**Kick-off: demonstration pair of soft beams, one of them lockable**

Our soft-robotics customers, mostly university labs, want to show that a soft limb can be locked in a new shape and later released. We will supply two equal soft beams. One stays soft. The other can be bent by hand, locked, and released to spring straight. They must differ only in the lock, so that any change in behaviour comes from it. The labs will also calculate the beams' stiffness, so the structure must be regular and repeatable.

Targets:
- Volume: 10 pairs a year.
- Each beam, when straight: at most 90 mm long and 32 by 24 mm in section, to suit the labs' padded clamps.
- Mass of the pair: at most 15 g.
- Lock: any bend from straight to 80 degrees. The display sample is locked at 55 degrees and carries only itself.
- Holding: at 15 to 30 °C, with no power, hose or wire attached.
- Release: within five minutes. Nothing may need more than 80 °C.
- A cracked lock must be mendable on the bench without new parts.
- Soft beam: a 3/8 by 7/16 inch double open-end wrench, laid on edge across it, must flatten it until both wrench heads stand on the table. The beam must recover when the wrench is lifted. The wrench weighs 35 g, measures 115 mm between head centres, and has heads about 20 and 22 mm wide and a shank 9 mm deep. It presses with about 0.2 N.
- The display stands unaided on a level table, with a United States cent beside it for scale.

This is a middle-priced research sample. We are a small prototyping shop with no money for moulds and one technician for handwork.

## Design

## What 0.2 N and 15 g decide

The wrench sets the softness. Before the beam gives way, the wrench rests on its far head and on the beam, about 26 mm from the near head's centre. The beam then takes 0.34 N × 57.5 / 89 = 0.22 N, in line with the brief's 0.2 N. Once both heads touch down, the shank's lower edge is about 6 mm above the table. The heads therefore stop the crush at 6 mm.

The lock has three loads: the beam's own spring-back, half the arch's weight, and whatever a finger adds. It must hold them with nothing attached.

## Choosing the structure and the lock

| Option | At the brief's limits | Verdict |
|---|---|---|
| Solid rubber bar | At 7.5 g it is about 9 mm square. 0.2 N on a 3 by 9 mm contact is 0.007 MPa, or 1% strain at 0.67 MPa | Will not flatten |
| Open-cell foam | Soft and light, but its cells are random | Cannot be calculated strut by strut |
| Lattice with diagonals | Resists shear, but leaves coated openings of only about 1.7 mm | Coating would bridge them |
| **Square lattice** | Folds easily, coated openings in the rib grid about 4 mm | Chosen |
| Lock: grains under vacuum | Needs a hose while holding | Ruled out |
| Lock: low-melting alloy | The mass left over covers the struts less than 0.1 mm thick | Cannot be dipped evenly |
| Lock: shape-memory plastic | The two beams would differ in base material | Ruled out |
| **Lock: wax coat** | 4.5 g, melts near 60 °C, flows back into cracks | Chosen |

The lattice is the spring and the wax is the brake. Both beams are the same print, so the coat is the only difference.

## A rib that folds under a wrench

Eleven ribs at 7 mm pitch make the beam. Each is a round rim, cut off flat and open below, around a grid of three uprights and three crossbars. The grid cells are 6.5 by 6 mm. Twelve stringers, 1.1 mm square, join the ribs: nine through the grid crossings, one at each side and one on top.

The rib bars are 1.3 mm wide in the face and 1 mm along the beam. The rubber's modulus is 0.67 MPa, so one 6 mm length of upright buckles at π² × 0.67 × 0.108 / 36 = 0.02 N. Three uprights and two sides of the rim give about 0.1 N for a rib. Bars 1.3 mm square would raise that to 0.22 N for one rib alone, and the wrench could stay on top. With help from the neighbouring ribs I estimate 0.16 N for the beam, still to be tested.

The beam carries itself easily: 3.7 g over eleven ribs is 0.003 N each. Its near end also takes half the arch, 0.04 N, against about 0.1 N to buckle one rib. As some feet are off the table there, that is to be tested in the display.

Seen from the side, each rib is an arc. It is upright at the feet and leans 35 degrees at the top, which puts the top about 6 mm ahead of the feet. A load from above therefore starts to bend the rib at once. The uprights and the rim ends reach below the lowest crossbar as five short feet.

Straight and bare, the beam is about 77 mm long, 27.3 mm wide and 19.6 mm high.

## A brake made of wax

The technician warms the coated beam, bends it with its feet inside the bend, and holds it until it is cold. I estimate 8 N mm for 55 degrees. On a 35 mm leg that is 8 / 35 = 0.23 N at the fingertip.

Frozen, the wax is a tube round every strut, with webs at the nodes.

- **One strut.** A stringer folded to a 2 mm radius pulls back with 0.67 × 0.122 / 2 = 0.04 N mm. At mid-strut the coat is about 1.65 mm across. Taking 2 MPa for wax, it bears (0.364 − 0.122) / 0.825 × 2 = 0.6 N mm.
- **The whole section.** Three lower sleeves of 0.93 mm², working against three upper ones about 11 mm away, bear 3 × 0.93 × 2 × 11 = 61 N mm. Spring-back asks 8, and 0.04 N at a 35 mm reach adds 1.4. The lower stringers are crooked after bending, so the real margin will be smaller.

The coat is thinnest over the square corners of the stringers, at about 0.1 mm. Cracks will start there, and warming closes them.

## Making ten pairs without a mould

| Piece | Material | Process | What it asks of the shape |
|---|---|---|---|
| Bare lattice | Rubber-like resin, Shore 27 A, 170% stretch at break | Printed straight, washed, dried | Every cell open, so support and loose resin wash out |
| Waxed lattice | Same resin | Same print, then bent elastically | Windows that drain; fully dry, so wax wets it |
| Wax coat | Batik wax, 4.5 g | Bought in bulk, melted at about 75 °C, two quick dips | About 4 mm left open between coated grid bars |
| Wrench and cent | Steel; plated zinc | Bought | None |

Struts cross inside the beam in three directions, so the inner cells would need many crossing mould cores. Printing suits the shape as well as the volume.

Both beams must be printed straight. A beam printed in its arch would have the arch as its free shape and would never spring straight. The drawings show the two beams as the wax and the wrench hold them.

The resin must be the rubber-like grade. A rigid print would snap at the first bend.

There are no motors, bearings, cables or hoses. A hand or a weight moves the beams, and heat comes from outside.

## From print to display, and back to straight

1. Print two lattices, wash out the support, dry them, and reject any with torn struts.
2. Dip one, hung straight from a long wire hook through an end rib, because wax at 75 °C burns fingers. Turn it while it drains, and let the coat set.
3. Dip it again quickly in the same way, check the windows, and touch up the bare spot that the hook leaves.
4. Bend it warm to 55 degrees and hold it until cold, as the labs will. Both dips come before the bend, because hot wax would soften the first coat and let a bent beam spring straight unless a frame held it in the bath.
5. Lay the bare beam feet down and set the wrench on edge across its seventh rib.
6. Stand the arch with its low end on the table and its high end on the near end of the bare beam.
7. Lay the cent in front.

To release or mend the arch, warm it unloaded. To lock it again, bend it and let it cool.

## Verdict on each target

| Target | Result |
|---|---|
| 10 pairs a year | Met: no tooling but a wire hook, two prints and some handwork per pair |
| 90 mm long, 32 by 24 mm section | Met: about 79 mm and 28.5 by 21 mm with wax |
| Pair at most 15 g | Met: specified at 11.9 g as an estimate. Strut volume is about 3.2 cm³ a beam, so at 1.15 g/cm³ the sum is 2 × 3.7 + 4.5 = 11.9 g |
| Equal except for the lock; regular | Met: same print with eleven equal ribs at 7 mm, one coated; both must come from one resin batch |
| Locks at 55 degrees, self-supporting | To be tested: the sums above leave a margin, but they assume 2 MPa for the wax |
| Any bend up to 80 degrees | To be tested |
| Holds at 15 to 30 °C, nothing attached | Nothing is attached; slow creep near 30 °C to be tested |
| Release within five minutes | To be tested; I expect about a minute |
| Nothing above 80 °C | Met: dip at about 75 °C |
| Cracks mendable | To be tested: remelting closes them with no new parts, but the regained strength is unproven |
| Flattens under the wrench and recovers | To be tested: 0.16 N estimated against 0.2 N. Worst strain is estimated at 90%, against 170% at break |
| Stands unaided | To be tested on the finished arch |
| Middle price | Not costed: two prints, the wax and the handwork must be priced before release |

These weak spots remain:
- The margin under the wrench is only about a quarter, so a stiffer resin batch could use it up. Each batch must be tried under the wrench; if the beam stays up, the 1 mm rib bars must be made thinner.
- A square lattice shears easily. The arch's low leg leans and twists as well as bending, and hand-set poses will differ. The 55 degrees must be measured before the wax is cold.
- The dent cocks both ends of the bare beam, so some of its feet leave the table.
- Hand dipping makes the wax mass vary. Each pair must be weighed; the limit leaves 3.1 g.
- The bend comes after the last dip, so it may thin the coat on the outside of the arch. If it cracks there, the coat must be thicker.

design.py (build123d, millimetres) builds the pieces and their assembly, and ends with product, the parts list, where each made piece names the folder of its shop programs. Its other words: bodies: what moves as one, the first standing still; joints: a tree, each at 0 in the pose drawn; after: joints that move first; order: each copy with the way it comes from, and how far; show: about six seconds of the product at work; beside: lies by the product; prop: only held or worked on; in_place: wound, tied or threaded where it sits; limbs: a latch, tab or flap that bends as part of its piece; yearly: how many are made in a year; spec: the ratings, loads, sizes and flows of such a product.

FILE: design.py
"""Two equal, soft lattice beams for shape-changing robots: one dipped in wax and frozen as an arch, one bare and crushed by a wrench.

Both are printed straight, in a rubber-like resin, and are drawn as the wax and the wrench hold them.
The lattice is the spring and the wax is the brake. Warm, the waxed beam bends under a finger; cold, it keeps that shape; warm again, it springs straight.
The bare beam flattens at about 0.16 N. It gives way to the wrench, which presses with 0.2 N, and stands up again when that is lifted.
The beams are moved and warmed from outside, so they have no motors, cables or boards.
"""

from collections import defaultdict, namedtuple
from functools import cache
from itertools import pairwise, product as choices
from math import asin, cos, hypot, isclose, pi, radians, sin, sqrt

from build123d import *


# The lattice as printed, the same for both beams: round, bowed ribs with a flat underside, each with a grid, joined by stringers.
RIBS, PITCH = 11, 7
CELL_W, CELL_H = 6.5, 6  # the grid in a rib
BAR_W, BAR_T = 1.3, 1  # the flat bars of a rib, in its face and along the beam
STRINGER = 1.1  # square
BOW = 35  # from the side a rib is an arc: upright at its feet, and leaning by this angle at its top

# A node is (across, up), counted in cells from the middle of its rib.
RIM_R = 2
FOOT = -4 / 3  # the flat underside
BARS = (-1, 0, 1)
SPARE = 0.2  # the uprights run on past the underside and are cut off there
RIB_H = CELL_H * (RIM_R - FOOT)


def half_chord(offset):
    return sqrt(RIM_R**2 - offset**2)


CROSSBARS = [[(across, up) for across in (-half_chord(up), *BARS, half_chord(up))] for up in BARS]
UPRIGHTS = [[(across, up) for up in (*BARS, half_chord(across))] for across in BARS]
RIM = [*(bar[0] for bar in CROSSBARS), *(bar[-1] for bar in UPRIGHTS), *(bar[-1] for bar in CROSSBARS[::-1])]
FEET = dict(zip(CROSSBARS[0], ((across, FOOT) for across in (-half_chord(FOOT), *BARS, half_chord(FOOT)))))
STRINGERS = [*choices(BARS, BARS), (-RIM_R, 0), (RIM_R, 0), (0, RIM_R)]

# A pose is one row a rib: the place of the middle of its feet, its three angles, its bow, and how its uprights have given way.
# They fold from the level knee, so that the top moves aside by sway and sinks by dip, and by slant more for each cell across.
Rib = namedtuple("Rib", "x y z heading lean roll bow knee sway dip slant", defaults=(0, 0, 0, 0, 0, BOW, FOOT, 0, 0, 0))
KNEE_EASE = 0.5  # in cells: the fold sets in over this height
STRAIGHT = tuple(Rib(PITCH * i) for i in range(RIBS))  # free of load
ARCH = (  # held by the wax; from the high end to the low end
    *STRAIGHT[:5],
    Rib(32.6, -0.2, 1.5, 1, 27, 4, -5, FOOT, 1.7, 1.8),
    Rib(35, 0.6, -3.3, -5, 40, 0, -14, FOOT, 0.3, -0.5),
    Rib(38.6, 1.5, -8.1, -8, 46, -2, -18, FOOT, -0.5, 0.8),
    Rib(42.2, 2.9, -14.7, -3, 46, 2, -24, FOOT, -0.6, -0.3),
    Rib(45.8, 3.1, -21.2, -4, 45, 8, -27, FOOT, 0.5, -1.3),
    Rib(50.3, 3.2, -26.7, -2, 49, 15, -40, FOOT, 0.6, -1.5),
)
# Stringers that bow in the dent are drawn straight from node to node
CRUSHED = (  # held by the wrench; from the near end to the far end
    *STRAIGHT[:4],
    Rib(4 * PITCH, knee=0.7, sway=-4, dip=2.8),
    Rib(5 * PITCH, knee=-1.1, sway=-5.3, dip=10.6, slant=1.6),
    Rib(43, -0.1, -0.2, 5, -21, -10, 61, FOOT, -1.2, 14.3),  # folded flat under the wrench
    Rib(50, 0.9, 3.3, 11, -37, 9, 43, -1.2, 1.4, 10.2, -0.8),
    Rib(56, 2.3, 8, 5, -41, 19, 22, FOOT, 0.4, 5.1),
    Rib(61.1, 1.3, 11.2, 5, -35, 19, -2, FOOT, 1.4, 0.6),
    Rib(63.8, 0.2, 14.9, 9, -25, 20, -17, FOOT, 1.9, 1.1),
)

# The wax, in half thicknesses with the struts included.
WAX_BAR, WAX_RIM = 1, 1.1  # in the face of a rib, on its grid and on its rim
WAX_KEEL = 1.3  # on the shoulders of its lowest bar
WAX_STRINGER = 0.85
WAX_TOE, WAX_NOTCH, WAX_TIP = 1.4, 1.2, 0.5  # beside a foot, under the lowest bar between two feet, and at the point of a web
WAX_SAG = 0.1  # the coat of a rim is set outward by so much, as it sags inward between its nodes
WAIST, SHORT = 0.25, 1.5  # a stringer's coat is thinnest this share from each web, or at its middle where the webs are closer than SHORT
TAUT = 2.5  # how closely the wax follows the corners of a strut
# One row a rib: the coat on its faces and round its nodes, how far it hangs under the feet,
# and how far the webs under the side stringers (fin) and along the lowest ones (keel) reach toward the high and the low end.
Coat = namedtuple("Coat", "face node drip fin keel")
COATS = (
    Coat(1, 1.3, 0.6, (1.6, 1.4), (1.5, 1.3)),
    Coat(0.9, 1.1, 0.7, (3.6, 1.3), (2.8, 1.1)),
    Coat(0.9, 1.1, 0.7, (3.8, 1.3), (3, 1.1)),
    Coat(0.9, 1.1, 0.7, (4, 1.3), (3, 1.1)),
    Coat(0.9, 1.1, 0.6, (4, 1.2), (3, 1)),
    Coat(0.95, 1.1, 0.7, (1.6, 1.2), (1.2, 1)),
    *[Coat(0.9, 1, 0.7, (0.9, 0.9), (0.9, 0.9))] * 2,
    *[Coat(0.85, 0.9, 0.6, (0.85, 0.85), (0.85, 0.85))] * 2,
    Coat(0.9, 0.9, 0.6, (0.9, 0.9), (0.9, 0.9)),
)
HIGH_WAX_G, CROWN_WAX_G, LOW_WAX_G = 2.3, 0.4, 1.8  # at 0.9 g/cm3

# Double open-end wrench for 3/8 and 7/16 inch hexagons (ASME B107.100).
Head = namedtuple("Head", "x turn jaw length width")
WRENCH_L = 115  # between the middles of the heads
HEADS = (Head(0, 0, 9.7, 19.6, 20.4), Head(-WRENCH_L, 180, 11.3, 21.6, 22.4))
HEAD_T, HEAD_EDGE = 4.3, 0.4
JAW_ANGLE = 15
THROAT, THROAT_R = 2.2, 9  # behind the middle of the head
RAMP_AT, RAMP_L = 7, 5  # behind the middle of the head, its faces run down to the shank
SHANK_W, SHANK_T, SHANK_EDGE = 9, 3, 1.1
NECK_R = 6

# United States cent.
COIN_D, COIN_T = 19.05, 1.52
COIN_RIM, COIN_FIELD, COIN_EDGE = 0.8, 0.2, 0.25

# Where they lie. The arch stands on the front and back feet of its low end, and rests its high end on the bare beam.
# The wrench stands on both heads, with its shank in the dent that it has made.
BARE_AT = Pos(-3.7, -5.4, 3.1) * Rot(Z=37.8) * Rot(Y=4.5) * Rot(X=9.1)
ARCH_AT = Pos(6.2, -0.6, 22.4) * Rot(Z=172.6) * Rot(Y=-5.5) * Rot(X=-11.3)
WRENCH_AT = Pos(48.8, 3.3, 10.3) * Rot(Z=-38.5) * Rot(Y=0.5) * Rot(X=81)
COIN_AT = Pos(30.6, -12.4, 0)

# How they move. A beam has no hinge: it bends and shears all along
REACH = 50  # more than any end of a beam
# Warm, the legs of the arch swing on either side of its middle rib, from in line to the tightest bend.
CROWN = Pos(36.8, 0, 11) * Rot(Y=24)  # in that rib; the origin of the waxed lattice and its wax
LEG_ROOT = 2.1  # beside it
HIGH_DROOP, HIGH_AXIS = 27, (0, 1, 0)
LOW_DROOP, LOW_AXIS = 28, (-0.3, -1, 0)  # it untwists as it rises
TIGHTEST = 80  # from straight
SQUEEZE = (LOW_DROOP + HIGH_DROOP - TIGHTEST) / 2  # of each leg, from the arch as it stands
# With the wrench off, the last three ribs of the bare beam untwist, sink and stand upright. The rise of the dent is left out
FAR_ROOT = Pos(52.5, 0, 7) * Rot(Z=5) * Rot(Y=-33)  # between the dent and those ribs; the origin of the bare lattice
SPRING_BACK, SPRING_BACK_AXIS = 55, (-0.5, 1, 0.1)
LIFT = 25  # clear of the bare beam
ARCH_LIFT = 15


def mean(points):
    return sum(points, Vector()) / len(points)


def steps(start, end, count):
    return [start + (end - start) * i / count for i in range(count + 1)]


def square_to(way, side):
    return (side - way * side.dot(way)).normalized()


@cache
def place(rib):
    return Pos(rib.x, rib.y, rib.z) * Rot(Z=rib.heading) * Rot(Y=rib.lean) * Rot(X=rib.roll)


def bow_radius(rib):
    return RIB_H / radians(rib.bow)


def spot(rib, across, up, depth=0):
    """A point of a rib, measured from the middle of its feet; depth is square to its face."""
    here, top = (max(level - rib.knee, 0) for level in (up, RIM_R))
    give = here**2 / (here + KNEE_EASE) / (top**2 / (top + KNEE_EASE))
    radius = bow_radius(rib)
    angle = (CELL_H * (up - FOOT) - (rib.dip + rib.slant * across) * give) / radius
    return Vector(radius - (radius - depth) * cos(angle), CELL_W * across + rib.sway * give, (radius - depth) * sin(angle))


def node(rib, across, up, depth=0):
    """The same point, measured along the beam."""
    return (place(rib) * Pos(spot(rib, across, up, depth))).position


def chord(rib):
    """The plane through the feet and the top of a rib."""
    return Plane((0, 0, 0), x_dir=(0, 1, 0), z_dir=Vector(0, 1, 0).cross(spot(rib, 0, RIM_R)))


def flat_bar(points):
    """A band of even width along a curve."""
    path = Edge.make_spline(points, parameters=list(range(len(points))))
    sides = [[Vector(p) + path.tangent_at(Vector(p)).cross(Vector(0, 0, side * BAR_W / 2)) for p in points] for side in (-1, 1)]
    with BuildSketch(mode=Mode.PRIVATE) as band:
        with BuildLine():
            for side in sides:
                Spline(side)
            for end in (0, -1):
                Line(sides[0][end], sides[1][end])
        make_face()
    return band.sketch


@cache
def rib_face(rib):
    """The rim and the grid, seen square to the chord."""
    rim = [(RIM_R * cos(a), RIM_R * sin(a)) for a in steps(asin(FOOT / RIM_R), pi - asin(FOOT / RIM_R), 36)]
    uprights = [[(across, up) for up in steps(FOOT - SPARE, half_chord(across), 12)] for across in BARS]
    crossbars = [[(across, up) for across in steps(-half_chord(up), half_chord(up), 8)] for up in BARS]
    plane = chord(rib)
    bars = [flat_bar([tuple(plane.to_local_coords(spot(rib, *n)))[:2] for n in line]) for line in (rim, *uprights, *crossbars)]
    with BuildSketch(mode=Mode.PRIVATE) as face:
        add(bars)
    return face.sketch


@cache
def rib_plate(rib):
    """The face, cut to the arc that the rib has from the side. Rubber keeps its volume, so a rib that is squeezed gets thicker."""
    thickness = BAR_T * max(rib_face(STRAIGHT[0]).area / rib_face(rib).area, 1)
    radius = bow_radius(rib)
    with BuildPart(mode=Mode.PRIVATE) as plate:
        with BuildSketch(chord(rib)):
            add(rib_face(rib))
        extrude(amount=PITCH, both=True)
        with BuildSketch(Plane.XZ):
            with Locations((radius, 0)):
                Circle(abs(radius) + thickness / 2)
                Circle(abs(radius) - thickness / 2, mode=Mode.SUBTRACT)
            Rectangle(2 * RIB_H, 2 * RIB_H, align=(Align.CENTER, Align.MIN), mode=Mode.INTERSECT)
        extrude(amount=RIB_H, both=True, mode=Mode.INTERSECT)
    return plate.part


def stringer(ribs, n):
    """A square rod through the same node of every rib."""
    points = [node(rib, *n) for rib in ribs]
    with BuildPart(mode=Mode.PRIVATE) as rod:
        for i, rib in enumerate(ribs):
            way = mean([(b - a).normalized() for a, b in pairwise(points[max(i - 1, 0) : i + 2])]).normalized()
            with BuildSketch(Plane(points[i], x_dir=square_to(way, place(rib).y_axis.direction), z_dir=way)):
                Rectangle(STRINGER, STRINGER)
        loft(ruled=True)
    return rod.part


def members(ribs):
    """The ribs and stringers of one pose. Ribs of one shape are built once."""
    plates = [place(rib) * rib_plate(rib._replace(x=0, y=0, z=0, heading=0, lean=0, roll=0)) for rib in ribs]
    return plates + [stringer(ribs, n) for n in STRINGERS]


@cache
def lattice(ribs, origin):
    struts = members(ribs)
    with BuildPart(mode=Mode.PRIVATE) as beam:
        with Locations(origin.inverse()):
            add(struts)
    return beam.part


def make_straight_lattice(origin):
    """The print, of which both beams are made. It is also the shape that they spring back to."""
    return lattice(STRAIGHT, origin)


def make_waxed_lattice():
    """The print while the wax holds it bent. It lies inside the wax"""
    return lattice(ARCH, CROWN)


def make_bare_lattice():
    """The print while the wrench lies on it: pressed flat where it meets the table and the shank."""
    table = (BARE_AT * FAR_ROOT).inverse()
    crushed, wrench = lattice(CRUSHED, FAR_ROOT), table * WRENCH_AT * make_wrench()
    with BuildPart() as beam:
        add(crushed)
        split(bisect_by=Plane(table))
        add(wrench, mode=Mode.SUBTRACT)
    return beam.part


class WaxCage:
    """The control cage of the wax's skin: a block on each node and a waisted sleeve on each strut."""

    def __init__(self, ribs):
        self.points, self.quads, self.free = {}, [], {}
        for rib, coat, *beside in zip(ribs, COATS, (None, *ribs), (*ribs[1:], None)):
            for n in dict.fromkeys((*RIM, *STRINGERS)):
                self.block(rib, n, coat, beside)
            for line in (RIM, *CROSSBARS, *UPRIGHTS):
                for a, b in pairwise(line):
                    self.bar(rib, a, b, coat)
        for n, (first, second) in choices(STRINGERS, pairwise(ribs)):
            self.stringer(n, first, second)
        self.quads += [side for sides in self.free.values() for _, side in sides]

    @staticmethod
    def point(rib, n, offset, depth=0):
        """Beside a node by offset, in the face of its rib, and off that face by depth."""
        across, up, _ = Vector(n) * (1 + isclose(hypot(*n), RIM_R) * WAX_SAG / CELL_H / RIM_R)
        return node(rib, across + offset.X / CELL_W, up + offset.Y / CELL_H, depth)

    @staticmethod
    def depth(coat, across, up, end):
        """The wax drains into webs under the side stringers and along the lowest ones, and these taper to a point under the feet."""
        web = coat.face
        if up < 0 and abs(across) > 1:
            web = coat.fin[end > 0]
        elif up <= -1 and abs(across) == 1:
            web = coat.keel[end > 0]
        return end * max(web - (web - coat.face) * (up / FOOT) ** 2, WAX_TIP)

    def block(self, rib, n, coat, beside):
        """Its edges follow the bars through the node; its six sides are free for sleeves. On the lowest bar it reaches down round the foot."""
        ways, halves = (Vector(0, 1), Vector(1, 0)), (coat.node, coat.node)
        if n in RIM:
            along, inward = Vector(-n[1] * CELL_W, n[0] * CELL_H).normalized() * (-1 if n[0] < 0 else 1), ways[n[1] in BARS]
            ways, halves = (along, inward), (coat.node, WAX_RIM / along.cross(inward).length)
        axes = [(self.point(rib, n, *step) - self.point(rib, n, Vector())).normalized() for step in (ways[:1], ways[1:], (Vector(), 1))]
        for signs in choices((-1, 1), repeat=3):
            at, offset, end = n, ways[0] * signs[0] * halves[0] + ways[1] * signs[1] * halves[1], signs[2]
            if sole := n in FEET and signs[0] < 0:
                at, offset = FEET[n], Vector(signs[1] * WAX_TOE, -coat.drip)
            depth = self.depth(coat, at[0], at[1] + min(offset.Y, 0) / CELL_H, end)
            corner = self.point(rib, at, offset, depth)
            if n in STRINGERS and beside[end > 0] and not sole:  # the web follows a stringer that leaves at a slant
                way = node(beside[end > 0], *n) - node(rib, *n)
                for axis, sign in zip(axes[:2], signs):
                    corner += axis * sign * max(sign * depth * way.dot(axis) / way.dot(axes[2]), 0)
            self.points[(rib, n), signs] = corner
        corners = ((1, 1), (1, -1), (-1, -1), (-1, 1))
        self.free[rib, n] = [(axes[i] * sign, tuple(((rib, n), (*c[2 - i :], sign, *c[: 2 - i])) for c in corners)) for i in range(3) for sign in (-1, 1)]

    def bar(self, rib, a, b, coat):
        middle, on_rim = (Vector(a) + Vector(b)) / 2, {a, b} <= {*RIM}
        at = tuple(middle.normalized() * RIM_R if on_rim else middle)[:2]
        high = Vector((a[1] - b[1]) * CELL_H, (b[0] - a[0]) * CELL_W).normalized() * (WAX_RIM if on_rim else WAX_BAR)
        low = -high
        upper = lower = [self.depth(coat, *at, end) for end in (-1, 1)]
        if {a, b} <= {*FEET}:  # the wax bridges the two outer feet
            high, low = Vector(0, WAX_KEEL), Vector(0, (FOOT + 1) * CELL_H - coat.drip if {a, b} & {*RIM} else -WAX_NOTCH)
            upper, lower = (-coat.face, WAX_KEEL), (-coat.face, coat.face)
        waist = [self.point(rib, at, *corner) for corner in ((high, upper[1]), (high, upper[0]), (low, lower[0]), (low, lower[1]))]
        self.sleeve((rib, a), (rib, b), [waist], node(rib, *b) - node(rib, *a))

    def stringer(self, n, first, second):
        start, way = node(first, *n), (node(second, *n) - node(first, *n)).normalized()
        side = square_to(way, place(first).y_axis.direction + place(second).y_axis.direction)
        up = way.cross(side)
        near = max((self.points[(first, n), (*signs, 1)] - start).dot(way) for signs in choices((-1, 1), repeat=2))
        far = min((self.points[(second, n), (*signs, -1)] - start).dot(way) for signs in choices((-1, 1), repeat=2))
        shares = (WAIST, 1 - WAIST) if far - near > SHORT else (0.5,)
        waists = [[start + way * (near + (far - near) * share) + corner * WAX_STRINGER for corner in (side + up, side - up, -side - up, up - side)] for share in shares]
        self.sleeve((first, n), (second, n), waists, node(first, *n, 1) - start)

    def facing(self, ring, way):
        """A ring with its corners running round way."""
        a, b, c, d = (self.points[p] for p in ring)
        return ring if (a - c).cross(b - d).dot(way) > 0 else ring[::-1]

    def sleeve(self, a, b, waists, way):
        """Joins the sides of two blocks that face each other along way, through its waists and without twist."""
        self.points.update({(a, b, k, i): point for k, waist in enumerate(waists) for i, point in enumerate(waist)})
        rings = [self.facing(tuple((a, b, k, i) for i in range(4)), way) for k in range(len(waists))]
        ends = []
        for end, toward, waist in ((a, way, rings[0]), (b, -way, rings[-1])):
            self.free[end].sort(key=lambda side: side[0].dot(toward))
            ring = self.facing(self.free[end].pop()[1], way)
            turns = [ring[i:] + ring[:i] for i in range(4)]
            ends.append(min(turns, key=lambda turn: sum((self.points[p] - self.points[q]).length ** 2 for p, q in zip(turn, waist))))
        self.quads += [(p[i - 1], p[i], q[i], q[i - 1]) for p, q in pairwise((ends[0], *rings, ends[1])) for i in range(4)]

    def patches(self):
        """The subdivision surface of the cage, one bicubic patch a quad: round along the struts, with a hollow web at every node."""
        around, inner = defaultdict(list), {}
        for quad in self.quads:
            for p in quad:
                around[p].append(quad)
        for quad, i in choices(self.quads, range(4)):
            here, before, opposite, after = (self.points[quad[i - k]] for k in range(4))
            weight = TAUT**2 * len(around[quad[i]]) / 4
            inner[quad, quad[i]] = (here * weight + (before + after) * TAUT + opposite) / (weight + 2 * TAUT + 1)

        def pole(p, *shared):
            return mean([inner[quad, p] for quad in around[p] if all(q in quad for q in shared)])

        return [[
            [pole(a), pole(a, b), pole(b, a), pole(b)],
            [pole(a, d), pole(a, b, c, d), pole(b, c, d, a), pole(b, c)],
            [pole(d, a), pole(d, a, b, c), pole(c, d, a, b), pole(c, b)],
            [pole(d), pole(d, c), pole(c, d), pole(c)],
        ] for a, b, c, d in self.quads]


@cache
def wax_skin():
    to_crown = Plane(CROWN).to_local_coords
    return Solid(Shell([Face.make_bezier_surface([[to_crown(p) for p in row] for row in net]) for net in WaxCage(ARCH).patches()]))


def wax(start, end):
    """The coat between two places along the arch: its skin outside, the struts' faces inside, and a ring round each stringer that leaves it.

    It is one seamless dip, drawn in three lengths so that the two legs can swing
    """
    room = Pos(X=start) * Box(end - start, 2 * REACH, 2 * REACH, align=(Align.MIN, Align.CENTER, Align.CENTER))
    outside, inside = ((shape & room).faces() for shape in (wax_skin(), make_waxed_lattice()))
    ends, bores = (faces.filter_by(Plane.YZ).filter_by(lambda face: isclose(abs(face.center().X), LEG_ROOT, abs_tol=1e-6)) for faces in (outside, inside))
    rings = (Sketch(ends) - bores).faces()
    with BuildPart() as coat:
        add(Solid(Shell((outside - ends) + (inside - bores) + rings)))
    return coat.part


def make_high_leg_wax():
    return wax(-REACH, -LEG_ROOT)


def make_crown_wax():
    return wax(-LEG_ROOT, LEG_ROOT)


def make_low_leg_wax():
    return wax(LEG_ROOT, REACH)


def wrench_head(head):
    with BuildPart() as blank:
        with BuildSketch():
            Ellipse(head.length / 2, head.width / 2, rotation=JAW_ANGLE)
        extrude(amount=HEAD_T / 2, both=True)
        fillet(blank.edges().filter_by(GeomType.ELLIPSE), HEAD_EDGE)
        with BuildSketch(Plane.XZ):
            Polygon((-RAMP_AT - RAMP_L, 0), (RAMP_L - RAMP_AT, -HEAD_T), (head.length, -HEAD_T), (head.length, HEAD_T), (RAMP_L - RAMP_AT, HEAD_T), align=None)
        extrude(amount=head.width, both=True, mode=Mode.INTERSECT)
    return Pos(X=head.x) * Rot(Z=head.turn) * blank.part


def make_wrench():
    heads = [wrench_head(head) for head in HEADS]
    with BuildPart() as wrench:
        with BuildSketch() as outline:
            Rectangle(WRENCH_L, SHANK_W, align=(Align.MAX, Align.CENTER))
            for head in HEADS:
                with Locations((head.x, 0)):
                    Ellipse(head.length / 2 - HEAD_EDGE, head.width / 2 - HEAD_EDGE, rotation=head.turn + JAW_ANGLE)
            fillet(outline.vertices().filter_by_position(Axis.X, -WRENCH_L, 0), NECK_R)
        extrude(amount=SHANK_T / 2, both=True)
        fillet(wrench.edges().filter_by(Plane.XY), SHANK_EDGE)
        add(heads)
        for head in HEADS:
            with BuildSketch(Location((head.x, 0, 0), head.turn + JAW_ANGLE)):
                with Locations((THROAT_R - THROAT, 0)):
                    Circle(THROAT_R)
                    Rectangle(2 * THROAT_R, head.jaw, mode=Mode.INTERSECT)
            extrude(amount=HEAD_T, both=True, mode=Mode.SUBTRACT)
    return wrench.part


def make_coin():
    with BuildPart() as coin:
        Cylinder(COIN_D / 2, COIN_T, align=(Align.CENTER, Align.CENTER, Align.MIN))
        fillet(coin.edges().filter_by(GeomType.CIRCLE), COIN_EDGE)
        with Locations((0, 0, 0), (0, 0, COIN_T)):
            Cylinder(COIN_D / 2 - COIN_RIM, 2 * COIN_FIELD, mode=Mode.SUBTRACT)
    return coin.part


if __name__ == "__main__":
    assembly = Compound(children=[
        BARE_AT * FAR_ROOT * make_bare_lattice(),  # Bare lattice-1
        ARCH_AT * CROWN * make_waxed_lattice(),  # Waxed lattice-1
        ARCH_AT * CROWN * make_high_leg_wax(),  # High leg wax-1
        ARCH_AT * CROWN * make_crown_wax(),  # Crown wax-1
        ARCH_AT * CROWN * make_low_leg_wax(),  # Low leg wax-1
        WRENCH_AT * make_wrench(),  # Wrench-1
        COIN_AT * make_coin(),  # Coin-1
    ])


def swing(origin, root, end, axis):
    """All that lies between root and end along a lattice turns about an axis through the root."""
    box = [[min(root, end), -REACH, -REACH], [max(root, end), REACH, REACH]]
    return {"box": box, "at": tuple((origin * Pos(X=root)).position), "axis": tuple(((origin * Pos(axis)).position - origin.position).normalized())}


def leg(name, coat, side, droop, axis):
    motion = swing(ARCH_AT * CROWN, side * LEG_ROOT, side * REACH, axis)
    return {"name": name, "of": "Waxed lattice-1", "with": [coat], "range": [SQUEEZE, droop], "after": {"lift arch": ARCH_LIFT}, **motion}


UP = [0, 0, 1]
# UV-cured acrylic of Shore 27 A: 0.67 MPa, 170% at break.
RUBBER = {"material": "rubber-like resin", "flexible": True}
# Cold, the sleeve on a strut bears 0.6 N mm, over ten times what the bent strut asks of it.
WAX = {"bought": "batik wax", "material": "wax", "finish": "#eedfc4 plastic"}
COAT = ["High leg wax-1", "Crown wax-1", "Low leg wax-1"]
# There is no guide: arch and wrench only lie there, and a hand takes them off any way it likes
LAID_DOWN = {"type": "slide", "on": "bare beam", "axis": UP, "loose": True}

product = {
    "name": "Wax-coated and bare soft lattice beams",
    "yearly": 10,
    "pieces": {
        "Bare lattice": {"folder": "bare_lattice", "finish": "#e2dcc8 plastic", **RUBBER},
        "Waxed lattice": {"folder": "waxed_lattice", "finish": "#e2dcc8 plastic", **RUBBER},
        "High leg wax": {"grams": HIGH_WAX_G, **WAX},
        "Crown wax": {"grams": CROWN_WAX_G, **WAX},
        "Low leg wax": {"grams": LOW_WAX_G, **WAX},
        "Wrench": {"bought": "double open-end wrench 3/8 x 7/16 in", "material": "steel", "finish": "chrome", "grams": 35, "prop": True},
        "Coin": {"bought": "United States cent", "material": "zinc", "finish": "copper", "grams": 2.5, "prop": True},
    },
    "bodies": {"bare beam": ["Bare lattice-1"], "arch": ["Waxed lattice-1", *COAT], "wrench": ["Wrench-1"]},
    "joints": [
        {"name": "lift arch", "moves": "arch", "at": tuple((ARCH_AT * CROWN).position), "range": [0, ARCH_LIFT], **LAID_DOWN},
        {"name": "lift wrench", "moves": "wrench", "at": tuple(WRENCH_AT.position), "range": [0, LIFT], **LAID_DOWN},
    ],
    "limbs": [
        leg("low leg", "Low leg wax-1", 1, LOW_DROOP, LOW_AXIS),
        leg("high leg", "High leg wax-1", -1, HIGH_DROOP, HIGH_AXIS),
        {"name": "spring back", "of": "Bare lattice-1", "range": [0, SPRING_BACK], "after": {"lift wrench": LIFT},
         **swing(BARE_AT * FAR_ROOT, 0, REACH, SPRING_BACK_AXIS)},
    ],
    "beside": ["Coin-1"],
    "order": [
        {"put": ["Bare lattice-1"]},
        {"put": ["Wrench-1"], "from": UP, "travel": LIFT},  # the beam lies straight until the wrench comes down and dents it
        {"group": "arch", "steps": [{"put": ["Waxed lattice-1"]}, *({"put": [length], "in_place": "poured"} for length in COAT)]},
        {"put": ["@arch"], "from": UP, "travel": LIFT},
        {"put": ["Coin-1"], "from": UP, "travel": LIFT},
    ],
    "show": [
        {"move": {"lift wrench": LIFT, "spring back": SPRING_BACK}, "seconds": 1.1},
        {"move": {"lift arch": ARCH_LIFT, "low leg": LOW_DROOP, "high leg": HIGH_DROOP}, "seconds": 1.7},
        {"move": {"low leg": SQUEEZE, "high leg": SQUEEZE}, "seconds": 1.4},
        {"move": {"lift arch": 0, "low leg": 0, "high leg": 0}, "seconds": 0.7},
        {"move": {"lift wrench": 0, "spring back": 0}, "seconds": 1.1},
    ],
    "spec": {"grams": 11.9},
}
